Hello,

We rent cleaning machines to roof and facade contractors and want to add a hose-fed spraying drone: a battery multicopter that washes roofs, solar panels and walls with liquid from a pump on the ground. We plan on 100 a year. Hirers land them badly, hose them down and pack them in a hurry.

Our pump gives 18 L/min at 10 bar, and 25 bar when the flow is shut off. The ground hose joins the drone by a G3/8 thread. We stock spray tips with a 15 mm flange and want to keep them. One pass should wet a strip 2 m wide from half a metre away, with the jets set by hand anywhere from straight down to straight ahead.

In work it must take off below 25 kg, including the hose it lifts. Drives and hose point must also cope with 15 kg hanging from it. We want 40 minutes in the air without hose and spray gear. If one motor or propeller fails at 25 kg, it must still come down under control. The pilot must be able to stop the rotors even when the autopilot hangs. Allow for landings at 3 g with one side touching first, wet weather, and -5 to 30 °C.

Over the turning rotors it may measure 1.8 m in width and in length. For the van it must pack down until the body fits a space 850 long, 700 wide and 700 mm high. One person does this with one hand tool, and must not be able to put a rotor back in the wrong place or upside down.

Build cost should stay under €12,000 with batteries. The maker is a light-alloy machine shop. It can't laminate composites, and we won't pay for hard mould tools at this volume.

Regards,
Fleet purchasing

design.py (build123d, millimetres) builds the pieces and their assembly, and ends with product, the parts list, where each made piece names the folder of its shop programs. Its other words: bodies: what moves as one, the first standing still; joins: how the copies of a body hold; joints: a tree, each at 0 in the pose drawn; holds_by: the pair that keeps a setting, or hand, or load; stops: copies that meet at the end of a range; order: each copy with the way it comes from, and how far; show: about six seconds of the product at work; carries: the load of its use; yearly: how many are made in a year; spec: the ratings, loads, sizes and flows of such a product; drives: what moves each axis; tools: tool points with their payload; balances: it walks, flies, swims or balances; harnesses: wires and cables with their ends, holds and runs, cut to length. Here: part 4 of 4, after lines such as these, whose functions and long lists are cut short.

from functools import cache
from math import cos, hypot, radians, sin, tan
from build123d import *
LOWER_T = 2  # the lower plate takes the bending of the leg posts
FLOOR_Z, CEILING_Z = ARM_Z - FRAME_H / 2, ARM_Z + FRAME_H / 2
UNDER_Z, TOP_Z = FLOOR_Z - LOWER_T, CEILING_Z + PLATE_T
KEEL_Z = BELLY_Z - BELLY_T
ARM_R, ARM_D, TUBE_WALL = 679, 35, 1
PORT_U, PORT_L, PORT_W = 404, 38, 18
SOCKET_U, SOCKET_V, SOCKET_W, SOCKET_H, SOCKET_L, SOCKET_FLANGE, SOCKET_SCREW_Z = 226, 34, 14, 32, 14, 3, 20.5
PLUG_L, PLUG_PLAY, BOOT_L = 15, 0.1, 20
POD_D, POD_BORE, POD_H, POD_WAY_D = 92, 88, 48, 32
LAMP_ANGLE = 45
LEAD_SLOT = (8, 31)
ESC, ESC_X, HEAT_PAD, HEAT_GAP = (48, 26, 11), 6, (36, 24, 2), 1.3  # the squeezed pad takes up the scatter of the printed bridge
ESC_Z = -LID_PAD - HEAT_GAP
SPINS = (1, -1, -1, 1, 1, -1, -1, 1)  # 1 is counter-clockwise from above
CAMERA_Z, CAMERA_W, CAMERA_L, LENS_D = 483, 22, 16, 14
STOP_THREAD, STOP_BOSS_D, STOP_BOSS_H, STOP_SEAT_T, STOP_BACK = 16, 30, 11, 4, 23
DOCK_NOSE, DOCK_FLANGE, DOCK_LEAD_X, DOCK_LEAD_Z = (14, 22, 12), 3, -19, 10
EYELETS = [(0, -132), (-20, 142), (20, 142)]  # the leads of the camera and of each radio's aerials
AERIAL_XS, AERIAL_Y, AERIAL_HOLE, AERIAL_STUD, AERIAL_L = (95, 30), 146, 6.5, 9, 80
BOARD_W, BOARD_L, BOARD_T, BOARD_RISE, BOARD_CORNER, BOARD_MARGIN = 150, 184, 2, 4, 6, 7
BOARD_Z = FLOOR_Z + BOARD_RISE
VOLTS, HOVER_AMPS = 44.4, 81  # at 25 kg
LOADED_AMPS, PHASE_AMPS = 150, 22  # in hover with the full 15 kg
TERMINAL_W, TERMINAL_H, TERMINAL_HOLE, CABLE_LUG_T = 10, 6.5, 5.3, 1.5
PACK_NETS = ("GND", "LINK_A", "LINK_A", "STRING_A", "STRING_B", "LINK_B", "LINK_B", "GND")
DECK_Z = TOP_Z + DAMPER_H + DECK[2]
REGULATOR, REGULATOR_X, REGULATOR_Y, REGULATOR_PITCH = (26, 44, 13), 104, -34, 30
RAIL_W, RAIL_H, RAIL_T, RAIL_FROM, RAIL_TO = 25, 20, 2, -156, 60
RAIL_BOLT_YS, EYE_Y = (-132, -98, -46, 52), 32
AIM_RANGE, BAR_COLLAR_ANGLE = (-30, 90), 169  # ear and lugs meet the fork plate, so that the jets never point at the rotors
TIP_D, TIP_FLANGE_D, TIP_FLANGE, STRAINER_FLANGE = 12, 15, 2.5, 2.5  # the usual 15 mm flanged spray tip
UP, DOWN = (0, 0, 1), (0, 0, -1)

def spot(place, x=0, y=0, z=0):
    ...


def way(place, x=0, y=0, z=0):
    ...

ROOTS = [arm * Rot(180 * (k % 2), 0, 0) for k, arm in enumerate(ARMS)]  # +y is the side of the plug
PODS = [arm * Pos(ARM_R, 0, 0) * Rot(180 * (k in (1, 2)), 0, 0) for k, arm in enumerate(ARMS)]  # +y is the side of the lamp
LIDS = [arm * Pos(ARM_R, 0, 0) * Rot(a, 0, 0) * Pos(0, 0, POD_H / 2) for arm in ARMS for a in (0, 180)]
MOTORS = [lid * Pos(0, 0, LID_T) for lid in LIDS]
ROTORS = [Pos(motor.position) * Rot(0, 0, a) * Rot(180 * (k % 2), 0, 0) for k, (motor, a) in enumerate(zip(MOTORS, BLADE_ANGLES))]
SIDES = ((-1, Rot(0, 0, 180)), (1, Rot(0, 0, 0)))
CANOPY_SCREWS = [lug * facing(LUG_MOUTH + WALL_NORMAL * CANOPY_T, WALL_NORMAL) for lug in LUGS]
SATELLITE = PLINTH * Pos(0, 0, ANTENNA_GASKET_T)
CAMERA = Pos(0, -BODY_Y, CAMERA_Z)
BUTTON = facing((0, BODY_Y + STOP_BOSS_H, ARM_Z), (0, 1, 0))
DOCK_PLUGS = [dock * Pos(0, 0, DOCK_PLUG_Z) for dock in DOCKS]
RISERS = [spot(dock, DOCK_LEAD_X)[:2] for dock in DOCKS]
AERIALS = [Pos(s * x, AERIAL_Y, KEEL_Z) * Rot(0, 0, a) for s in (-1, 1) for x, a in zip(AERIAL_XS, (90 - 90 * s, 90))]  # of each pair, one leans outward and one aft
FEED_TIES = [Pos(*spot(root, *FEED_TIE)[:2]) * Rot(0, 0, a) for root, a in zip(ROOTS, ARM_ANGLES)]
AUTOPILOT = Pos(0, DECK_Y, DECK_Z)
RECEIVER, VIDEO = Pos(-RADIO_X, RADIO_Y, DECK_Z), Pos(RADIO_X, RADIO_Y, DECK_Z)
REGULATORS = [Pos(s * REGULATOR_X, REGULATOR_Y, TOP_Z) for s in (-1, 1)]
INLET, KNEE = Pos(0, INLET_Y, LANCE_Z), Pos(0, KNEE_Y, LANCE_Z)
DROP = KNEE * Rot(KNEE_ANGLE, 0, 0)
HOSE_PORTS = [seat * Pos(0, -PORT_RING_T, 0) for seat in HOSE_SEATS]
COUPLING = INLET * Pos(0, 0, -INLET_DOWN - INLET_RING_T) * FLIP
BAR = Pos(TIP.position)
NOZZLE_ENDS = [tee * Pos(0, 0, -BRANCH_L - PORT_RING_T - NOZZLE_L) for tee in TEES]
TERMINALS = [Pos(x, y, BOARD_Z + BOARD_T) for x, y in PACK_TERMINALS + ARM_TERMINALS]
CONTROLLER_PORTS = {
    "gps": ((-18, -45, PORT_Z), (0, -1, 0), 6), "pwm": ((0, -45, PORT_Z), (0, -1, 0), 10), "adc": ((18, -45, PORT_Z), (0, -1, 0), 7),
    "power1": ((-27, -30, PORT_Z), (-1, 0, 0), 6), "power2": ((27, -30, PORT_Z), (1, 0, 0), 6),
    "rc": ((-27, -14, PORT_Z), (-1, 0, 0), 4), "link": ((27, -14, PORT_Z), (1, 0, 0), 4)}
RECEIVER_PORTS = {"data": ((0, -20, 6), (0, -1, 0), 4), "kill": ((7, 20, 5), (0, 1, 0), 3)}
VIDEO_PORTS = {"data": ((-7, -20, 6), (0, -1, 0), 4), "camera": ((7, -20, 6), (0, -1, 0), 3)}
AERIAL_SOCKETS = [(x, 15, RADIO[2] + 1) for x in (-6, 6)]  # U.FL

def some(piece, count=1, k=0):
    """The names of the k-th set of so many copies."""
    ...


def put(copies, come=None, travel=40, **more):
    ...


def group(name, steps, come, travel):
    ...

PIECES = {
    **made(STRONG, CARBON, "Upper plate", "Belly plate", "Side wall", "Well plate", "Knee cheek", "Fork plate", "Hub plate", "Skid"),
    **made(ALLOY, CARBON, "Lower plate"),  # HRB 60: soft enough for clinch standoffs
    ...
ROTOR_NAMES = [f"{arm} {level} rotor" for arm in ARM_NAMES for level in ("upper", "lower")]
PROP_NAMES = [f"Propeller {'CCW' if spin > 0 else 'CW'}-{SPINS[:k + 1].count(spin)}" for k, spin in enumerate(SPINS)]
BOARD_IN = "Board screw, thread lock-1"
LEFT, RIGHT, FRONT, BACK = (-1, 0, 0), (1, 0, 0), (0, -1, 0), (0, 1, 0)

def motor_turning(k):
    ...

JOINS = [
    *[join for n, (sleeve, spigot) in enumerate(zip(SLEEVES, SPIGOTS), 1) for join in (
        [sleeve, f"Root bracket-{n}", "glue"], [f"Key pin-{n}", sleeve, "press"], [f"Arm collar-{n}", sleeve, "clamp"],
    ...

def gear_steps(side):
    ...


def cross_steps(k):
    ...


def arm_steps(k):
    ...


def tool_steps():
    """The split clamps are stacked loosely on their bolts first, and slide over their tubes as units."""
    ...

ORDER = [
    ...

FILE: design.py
    *group("belly", [put("Belly plate-1"), put(["Lance rail-1", *some("Aerial", 4)], DOWN),
                     put([*some("Rail bolt", 4), "Anchor bolt, thread lock-1", *some("Aerial nut", 4), *some("Pack guide", 4)], UP),
                     put([*some("Rail nut", 4), "Hose anchor-1", *some("Guide screw", 8)], DOWN)], DOWN, 60),
    put(some("Post screw, thread lock", 10, 1) + some("Dock screw", 8), DOWN, 60), put(some("Well plate", 3), LEFT, 50), put(some("Well plate", 3, 1), RIGHT, 50),
    *group("top", [put("Upper plate-1"), put(some("Canopy lug", 4) + some("Damper", 4) + some("Regulator", 2), UP),
                   put(some("Lug screw, thread lock", 4) + some("Damper screw, thread lock", 4) + some("Regulator screw, thread lock", 4), DOWN), put("Canopy seal-1", UP)], UP, 40),
    put(some("Bracket screw, thread lock", 16, 1) + some("Standoff screw, thread lock", 8, 1) + some("Housing screw", 4, 1), UP),
    *group("avionics", [put("Avionics deck-1"), put("Flight controller-1", UP), put(some("Controller screw, thread lock", 4), DOWN), put(["Control receiver-1", "Video radio-1"], UP)], UP, 40),
    put(some("Damper screw, thread lock", 4, 1), UP),
    *group("nose", [put("Nose panel-1"), put("Camera-1", BACK), put("Camera screw, thread lock-1", LEFT, 15), put("Camera screw, thread lock-2", RIGHT, 15)], FRONT, 120),
    *group("tail", [put("Tail panel-1"), put("Stop button-1", BACK), put("Button nut-1", FRONT)], BACK, 120),
    put(some("Panel screw", 4) + some("Housing screw", 4), DOWN, 60), put(some("Panel screw", 4, 1), UP),
    *gear_steps(0), *gear_steps(1), *cross_steps(0), *cross_steps(1), put(some("Front skid cap", 2), FRONT), put(some("Rear skid cap", 2), BACK),
    *[step for k in range(4) for step in arm_steps(k)],
    *tool_steps(),
    *group("canopy", [put("Canopy-1"), put("Antenna gasket-1", UP), put("Satellite receiver-1", UP), put("Antenna cap-1", UP),
                      put(some("Antenna screw", 3), DOWN, 70)], UP, 70),
    *[put(name, way(place, z=1), 20) for piece in ("Canopy washer", "Canopy screw") for name, place in zip(some(piece, 4), CANOPY_SCREWS)],
    *group("cover", [put("Side cover-1"), put("Door seal-1", RIGHT)], LEFT, 30), put(some("Door screw", 3), LEFT),
    *[put(names, way(ROTORS[k], z=1)) for k in range(8) for names in (PROP_NAMES[k], f"Hub plate-{k + 1}", some("Hub screw, thread lock", 4, k))],
    put(some("Battery", 4), RIGHT, 290),  # after the propellers, so that no one handles a live motor
    *group("door", [put("Side door-1"), put("Door seal-2", LEFT)], RIGHT, 30), put(some("Door screw", 3, 1), RIGHT),
]

# Wiring
# 44.4 V: two strings of two fused 6S packs, joined by ideal diodes. 81 A in hover at 25 kg, 150 A with the full 15 kg, for which all wires are sized, and 250 A for seconds.
# Each arm: a 60 A fuse and a soft-start switch on the power board, an AWG8 feed and a 75 A plug (38 A loaded, 63 A peak).
# Each motor: a 60 A speed controller under its lid, limited to 32 A and set to coast, on an AWG12 pair (19 A loaded), and three AWG14 phase leads.
# 5 V, 5 A, twice: two fused regulators supply the flight controller, and through it both radios, the satellite receiver and the camera.
# 5 V, 0.5 A: the power board's own converter supplies the four lamps and the shunt amplifier.
# The flight controller reads the current and each pack's voltage on the sense lead, and warns the pilot; no pack switches itself off in flight.
# The latching stop button, or the pilot's kill switch by the receiver's own output, opens all four arm switches without the flight controller.
# The button's contact closes to stop, so that a broken lead leaves the rotors running.
# Through the resistor across the contact, the power board notices a broken lead and bars the next start.
def end(on, by, place, at, out, **more):
    """An end given in the frame of the piece that it sits on."""
    if "row" in more:
        more["row"] = way(place, *more["row"])
    return {"on": on, "by": by, "at": spot(place, *at), "out": way(place, *out), **more}


def port(on, place, ports, name):
    at, out, pins = ports[name]
    return end(on, f"JST GH {pins}", place, at, out, row=(-out[1], out[0], 0), keyed="by its length and a label")


def autopilot(name):
    return port("Flight controller-1", AUTOPILOT, CONTROLLER_PORTS, name)


def on_board(number):
    return {"board": "Power board-1", "ref": f"J{number}", "out": list(UP), "keyed": "by a numbered label"}


def ring(k, out):
    """A crimped ring under the screw of a power terminal."""
    return end(f"Power terminal-{k + 1}", "ring M5", TERMINALS[k], (0, 0, TERMINAL_H), out, row=UP)


def sealed(copy, at, along=UP):
    """Silicone holds the wires in a grommet of the lower plate."""
    return {"by": "glue", "on": copy, "at": [*at, UNDER_Z + LOWER_T / 2], "along": list(along)}


def tie(place):
    return {"tie": "Lower plate-1", "at": spot(place, z=FLOOR_Z + 6.5), "along": way(place, x=1)}


def tape(on, x, y, z, along=BACK):
    return {"by": "tape", "on": on, "at": [x, y, z + 2], "along": list(along)}


def lead(name, after, first, second, via, wires, cover=None, holds=None):
    """A harness of one run; wires are net, pin at each end, size and colour, amps."""
    return {"name": name, "after": after, "ends": {"a": first, "b": second}, "holds": holds or {},
            "runs": [{"via": ["a", *via, "b"], **({"cover": cover} if cover else {})}],
            "wires": [[net, f"a.{a}", f"b.{b}", wire, amps] for net, a, b, wire, amps in wires]}


def signals(*nets, amps=0.05):
    """Thin wires from pin to like pin; None leaves a pin empty."""
    colours = {"+5V": "red", "GND": "black"}
    return [(net, n, n, f"AWG28 silicone {colours.get(net, 'white')}", amps if net in colours else 0.01) for n, net in enumerate(nets, 1) if net]


def pack_lead(k):
    """The first two packs have their minus on the first of their two terminals, the others on the second."""
    plus, minus = (2 * k + 1, 2 * k) if k < 2 else (2 * k, 2 * k + 1)
    lengths = ((92, 80), (86, 77), (78, 82), (110, 90))[k]
    return {"name": f"Pack lead {k + 1}", "after": BOARD_IN,
            "ends": {"plug": end(f"Pack plug-{k + 1}", "lead", DOCK_PLUGS[k], (DOCK_LEAD_X, 0, DOCK_LEAD_Z), UP, row=BACK, pitch=8),
                     "plus": ring(plus, LEFT), "minus": ring(minus, LEFT)},
            "holds": {"grommet": sealed(f"Lead grommet-{k + 1}", RISERS[k])},
            "runs": [["plug", 55, "grommet"], ["grommet", lengths[0], "plus"], ["grommet", lengths[1], "minus"]],
            "wires": [[PACK_NETS[plus], "plug.1", "plus.1", "AWG6 silicone red", LOADED_AMPS / 2], [PACK_NETS[minus], "plug.2", "minus.1", "AWG6 silicone black", LOADED_AMPS / 2]]}


def arm_nets(k):
    """Pins 3 to 8 of an arm plug."""
    return [(f"PWM{2 * k + 1}", "white", 0.01), ("GND", "black", 0.01), (f"PWM{2 * k + 2}", "yellow", 0.01), ("GND", "black", 0.01), ("+5V", "red", 0.1), ("GND", "black", 0.1)]


def arm_feed(k):
    """Soldered to its socket on the bench; its rings and signal plug pass through the socket housing."""
    root, back = ROOTS[k], SOCKET_U - SOCKET_L
    cups = [(0, 9), (0, -9), *[(v, z) for z in (3, 0, -3) for v in (-2, 2)]]
    socket = end(f"Arm socket-{k + 1}", "solder", root, (back, SOCKET_V, 0), (-1, 0, 0), pins={str(n): spot(root, back, SOCKET_V + v, z) for n, (v, z) in enumerate(cups, 1)})
    (x, y, _), (plus, minus) = way(root, x=1), ((90, 70), (44, 57), (59, 45), (67, 88))[k]
    ends = {"plus": ring(8 + 2 * k, (x, 1.5 * y, 0)), "minus": ring(9 + 2 * k, (x, 1.5 * y, 0)), "signal": on_board(17 + k)}
    holds, signal = {"tie": tie(FEED_TIES[k])}, [135]
    if x < 0:  # these signal wires cross the board
        holds["dab"], signal = {"by": "glue", "on": "Power board-1", "at": [-40, round(95 * y), BOARD_Z + BOARD_T + 2.5], "along": [x, y, 0]}, [135, "dab", 75]
    return {"name": f"Arm feed {k + 1}", "after": f"Arm socket-{k + 1}",
            "ends": {**{name: {**place, "after": BOARD_IN} for name, place in ends.items()}, "socket": socket},
            "holds": {name: {**hold, "after": BOARD_IN} for name, hold in holds.items()},
            "runs": [["plus", plus, "tie"], ["minus", minus, "tie"], {"via": ["signal", *signal, "tie"], "cover": "twisted"}, ["tie", 72, "socket"]],
            "wires": [[f"ARM{k + 1}", "plus.1", "socket.1", "AWG8 silicone red", LOADED_AMPS / 4], ["GND", "minus.1", "socket.2", "AWG8 silicone black", LOADED_AMPS / 4],
                      *[[net, f"signal.{n}", f"socket.{n + 2}", f"AWG26 silicone {colour}", amps] for n, (net, colour, amps) in enumerate(arm_nets(k), 1)]]}


def arm_loom(k):
    root, n = ROOTS[k], k + 1
    boot = SOCKET_U + SOCKET_FLANGE + PLUG_L + BOOT_L
    ends = {"plug": end(f"Arm socket-{n}", "heavy-duty 8", root, (boot, SOCKET_V, 0), (1, 0, 0), drawn=f"Plug boot-{n}", fitted_in_place=True, amps=75, mm2=10),
            "lamp": end(f"Navigation lamp-{n}", "lead", PODS[k] * Rot(0, 0, LAMP_ANGLE), (POD_D / 2 - 8, 0, 0), (-1, 0, 0)),
            **{name: end(f"Speed controller-{2 * k + j + 1}", "solder", LIDS[2 * k + j], (ESC_X + 10, -ESC[1] / 2, ESC_Z - 8), (-0.8, -1, -0.4), row=RIGHT, pitch=4)
               for j, name in enumerate(("upper", "lower"))}}
    loop = [spot(root, u, v, 2) for u, v in ((305, 48), (350, 56), (385, 38))]
    holds = {"port": {"by": "glue", "on": f"Arm grommet-{n}", "at": spot(root, PORT_U, ARM_D / 2), "along": way(root, 1, -0.65)},  # silicone fills the grommet
             "fork": {"at": spot(root, ARM_R - 40), "along": way(root, x=1)}}
    targets = ("upper.2", "upper.3", "lower.2", "lower.3", "lamp.1", "lamp.2")
    return {"name": f"Arm loom {n}", "after": f"Navigation lamp-{n}", "ends": ends, "holds": holds,
            "runs": [{"via": ["plug", 156, *loop, "port", 236, spot(root, 435, 4), spot(root, 480), "fork"], "cover": "braid"},
                     ["fork", 76, "upper"], ["fork", 76, "lower"], ["fork", 76, "lamp"]],
            "wires": [*[[net, f"plug.{a}", f"{name}.{b}", "AWG12 silicone black", LOADED_AMPS / 8]  # all black, with marked ends
                        for name in ("upper", "lower") for net, a, b in ((f"ARM{n}", 1, 1), ("GND", 2, 4))],
                      *[[net, f"plug.{pin}", target, "AWG26 silicone black", amps] for pin, ((net, _, amps), target) in enumerate(zip(arm_nets(k), targets), 3)]]}


def phase_leads(k):
    across = dict(row=(1, 0, 0), pitch=4)
    motor = end(f"Motor base-{k + 1}", "lead", MOTORS[k], (*LEAD_SLOT, 0), DOWN, **across)
    pads = end(f"Speed controller-{k + 1}", "solder", LIDS[k], (ESC_X + 8, 8, ESC_Z - ESC[2]), DOWN, **across)
    return lead(f"Phase leads {k + 1}", f"Speed controller-{k + 1}", motor, pads, [55], [(f"{phase}{k + 1}", n, n, "AWG14 silicone black", PHASE_AMPS) for n, phase in enumerate("UVW", 1)])


def regulator_leads(k):
    n, s, place, name = k + 1, 2 * k - 1, REGULATORS[k], f"power{k + 1}"
    inlet, outlet = (end(f"Regulator-{n}", "lead", place, (0, e * REGULATOR[1] / 2, 8), (0, e, 0), row=(1, 0, 0)) for e in (-1, 1))
    via, holds = [(130, 100)[k], "plate", 37], {"plate": tape("Upper plate-1", s * 84, -80, TOP_Z + 0.5, RIGHT)}
    supply = [(f"VREG{n}", 1, 1, "AWG20 silicone red", 0.3), ("GND", 2, 2, "AWG20 silicone black", 0.3)]
    output = [(net, a, b, f"AWG26 silicone {colour}", 0.8) for net, colour, pins in (("+5V", "red", ((1, 1), (2, 2))), ("GND", "black", ((3, 5), (4, 6)))) for a, b in pins]
    return [lead(f"Regulator supply {n}", "@top", on_board(22 + n), inlet, via, supply, "twisted", holds),
            lead(f"Regulator output {n}", "@avionics", outlet, autopilot(name), [100, [s * 84, 10, DECK_Z + 7]], output, "twisted")]


def aerial_lead(k):
    (s, _), inner = SIDES[k // 2], k % 2
    (name, place), (x, y) = (("Control receiver-1", RECEIVER), ("Video radio-1", VIDEO))[k // 2], EYELETS[1 + k // 2]
    return {"name": f"Aerial lead {k + 1}", "after": "@avionics",
            "ends": {"aerial": end(f"Aerial-{k + 1}", "lead", AERIALS[k], (0, 0, AERIAL_STUD), UP),
                     "radio": end(name, "U.FL", place, AERIAL_SOCKETS[::-s][inner], UP, exit=list(BACK), keyed="either aerial of a pair suits")},
            "holds": {"grommet": sealed(f"Small grommet-{2 + k // 2}", (x, y + 1 - 2 * inner)), "plate": tape("Upper plate-1", s * 42, 122 - 6 * inner, TOP_Z - 1, RIGHT)},
            "runs": [["aerial", (130, 95)[inner], "grommet", 90, "plate", 70, "radio"]],
            "cables": [{"kind": "coax 1.37", "d": 1.4, "from": "aerial", "to": "radio"}]}


SERIAL = ("+5V", "TX>RX", "RX>TX")
HARNESSES = [
    *[make(k) for make in (pack_lead, arm_feed, arm_loom, aerial_lead) for k in range(4)], *[phase_leads(k) for k in range(8)], *regulator_leads(0), *regulator_leads(1),
    lead("Throttle lead", BOARD_IN, {**autopilot("pwm"), "after": "@avionics"}, on_board(21), [135, [30, -34, TOP_Z]], signals(None, *[f"PWM{n}" for n in range(1, 9)], "GND")),
    lead("Sense lead", BOARD_IN, {**autopilot("adc"), "after": "@avionics"}, on_board(22), [120, [20, -28, TOP_Z]],
         signals(None, "CURRENT", "VOLTAGE", "MIDDLE_A", "MIDDLE_B", "GND", "GND"), "twisted"),
    lead("Receiver lead", "Control receiver-1", autopilot("rc"), port("Control receiver-1", RECEIVER, RECEIVER_PORTS, "data"), [40], signals(*SERIAL, "GND", amps=0.15), "twisted"),
    lead("Radio lead", "Video radio-1", autopilot("link"), port("Video radio-1", VIDEO, VIDEO_PORTS, "data"), [35], signals(*SERIAL, "GND", amps=0.8), "twisted"),
    lead("Camera lead", "@nose", end("Camera-1", "lead", CAMERA, (0, CAMERA_L, 5), BACK), port("Video radio-1", VIDEO, VIDEO_PORTS, "camera"),
         [28, "grommet", 80, "plate", 130, "deck", 50], signals("+5V", "VIDEO", "GND", amps=0.2), "braid",
         {"grommet": sealed("Small grommet-1", EYELETS[0]), "plate": tape("Upper plate-1", 0, -110, TOP_Z), "deck": tape("Avionics deck-1", 60, -8, DECK_Z)}),
    lead("Stop lead", "@tail", end("Stop button-1", "solder", BUTTON, (0, 0, -STOP_BACK), DOWN, row=(1, 0, 0), pitch=4), on_board(25), [75, "plate", 148],
         signals("RUN", "GND", amps=0.01), "twisted", {"plate": tape("Upper plate-1", 16, 89, CEILING_Z - 4)}),
    lead("Kill lead", "@avionics", port("Control receiver-1", RECEIVER, RECEIVER_PORTS, "kill"), on_board(26), [90, [-16, 112, TOP_Z], "plate", 148],
         signals(None, "KILL", "GND", amps=0.01), "twisted", {"plate": tape("Upper plate-1", -6, 93, CEILING_Z - 4)}),
    lead("Satellite lead", "@avionics", end("Satellite receiver-1", "lead", SATELLITE, (0, 0, 0), DOWN, row=(1, 0, 0), pitch=1.2), autopilot("gps"),
         [200, [-25, -115, DECK_Z + 10], [-70, -85, DECK_Z + 10], [-75, -35, DECK_Z + 8], "deck", 36],  # a loop, to unplug it under the lifted canopy
         signals(*SERIAL, "SCL", "SDA", "GND", amps=0.15), "braid", {"deck": tape("Avionics deck-1", -50, -12, DECK_Z, RIGHT)}),
    {"name": "Feed hose", "after": "Hose fitting-2", "runs": [["inlet", 647, spot(KNEE, y=50), spot(DROP, y=-50), "swivel"]],
     "cables": [{"kind": "PA hose 12x9", "d": 12, "from": "inlet", "to": "swivel"}],
     # The collet at the inlet lies in the open: pressed by a finger, it lets the hose draw out with the drop tube
     "ends": {"inlet": end("Hose fitting-1", "fitting", HOSE_PORTS[0], (0, -3, 0), FRONT, after="@tool"),
              "swivel": end("Hose fitting-2", "fitting", HOSE_PORTS[1], (0, -3, 0), FRONT)}},
]


def spin(degrees):
    return {name: degrees * hand for name, hand in zip(ROTOR_NAMES, SPINS)}


product = {
    "name": "Hose-fed spraying drone, coaxial multirotor with four arms",
    "yearly": 100,
    "pieces": PIECES,
    "bodies": {
        "frame": ["Lower plate-1"],
        **{name: [*motor_turning(k), PROP_NAMES[k], f"Hub plate-{k + 1}", *some("Hub screw, thread lock", 4, k)] for k, name in enumerate(ROTOR_NAMES)},
        "spray bar": ["Centre bar-1", *[name for piece in ("Bar collar", "Bar pinch screw", "Outer bar", "End plug") for name in some(piece, 2)], *some("Bite ring", 8), *some("Union nut", 8),
                      *[name for piece in ("Nozzle tee", "Port sealing ring", "Nozzle body", "Strainer", "Nozzle tip", "Nozzle cap") for name in some(piece, 4)]],
    },
    "joins": JOINS,
    "joints": [
        *[{"name": name, "type": "hinge", "on": "frame", "moves": name, "at": spot(motor), "axis": [0, 0, 1]} for name, motor in zip(ROTOR_NAMES, MOTORS)],
        # Set by hand before a flight, with the four wing nuts of the bar clamps eased; both clamps hold it
        {"name": "nozzle aim", "type": "hinge", "on": "frame", "moves": "spray bar", "at": spot(BAR), "axis": [-1, 0, 0], "range": list(AIM_RANGE),
         "holds_by": ["Bar clamp cap-1", "Centre bar-1"]},
    ],
    "stops": [{"joint": "nozzle aim", "at": angle, "between": ["Bar collar-1", "Fork plate-1"]} for angle in AIM_RANGE],
    # Direct drive, 0.08 N m an ampere: 1.2 N m in hover at 25 kg, 1.8 with the full 15 kg; 2.5 N m and 65 N of thrust at 4,500 rpm, the current limit
    "drives": [{"joint": name, "by": [f"Motor stator-{k + 1}", f"Motor magnets-{k + 1}"], "rated": 1.9, "peak": 2.5, "speed": 27000} for k, name in enumerate(ROTOR_NAMES)],
    "tools": [{"on": "Hose anchor-1", "at": [0, EYE_Y, KEEL_Z - RAIL_T - 28], "payload_kg": 15}],
    "balances": True,  # in the air, by its rotors; on the ground it stands on its skids
    "carries": [{"on": ["Hose anchor-1"], "newtons": 150}],
    "harnesses": HARNESSES,
    "order": ORDER,
    "show": [
        {"move": {"nozzle aim": 60}, "seconds": 1},
        {"move": spin(360), "seconds": 1},
        {"move": spin(2880), "seconds": 3.5, "steady": True},
        {"move": {"nozzle aim": 0}, "seconds": 1},
    ],
    "spec": {
        "grams": 20000,
        "watts": 3600,  # in hover at the take-off limit of 25 kg: 3,050 W at the shafts, at 85%
        "run_hours": 0.66,
        "volts": VOLTS, "rpm": 4500, "use": "outdoor, wet", "celsius": [-5, 30],
        "mates": [["Inlet block-1", "G3/8"]],
        "flows": [{"of": "water", "bar": 10, "in": spot(COUPLING, z=28), "out": spot(end, z=-STRAINER_FLANGE - 8), "bore": 4} for end in NOZZLE_ENDS],
        "loads": [{"on": "Pod-1", "newtons": 130, "way": [0, 0, 1]}, {"in": "Centre bar-1", "bar": 25}],
    },
}
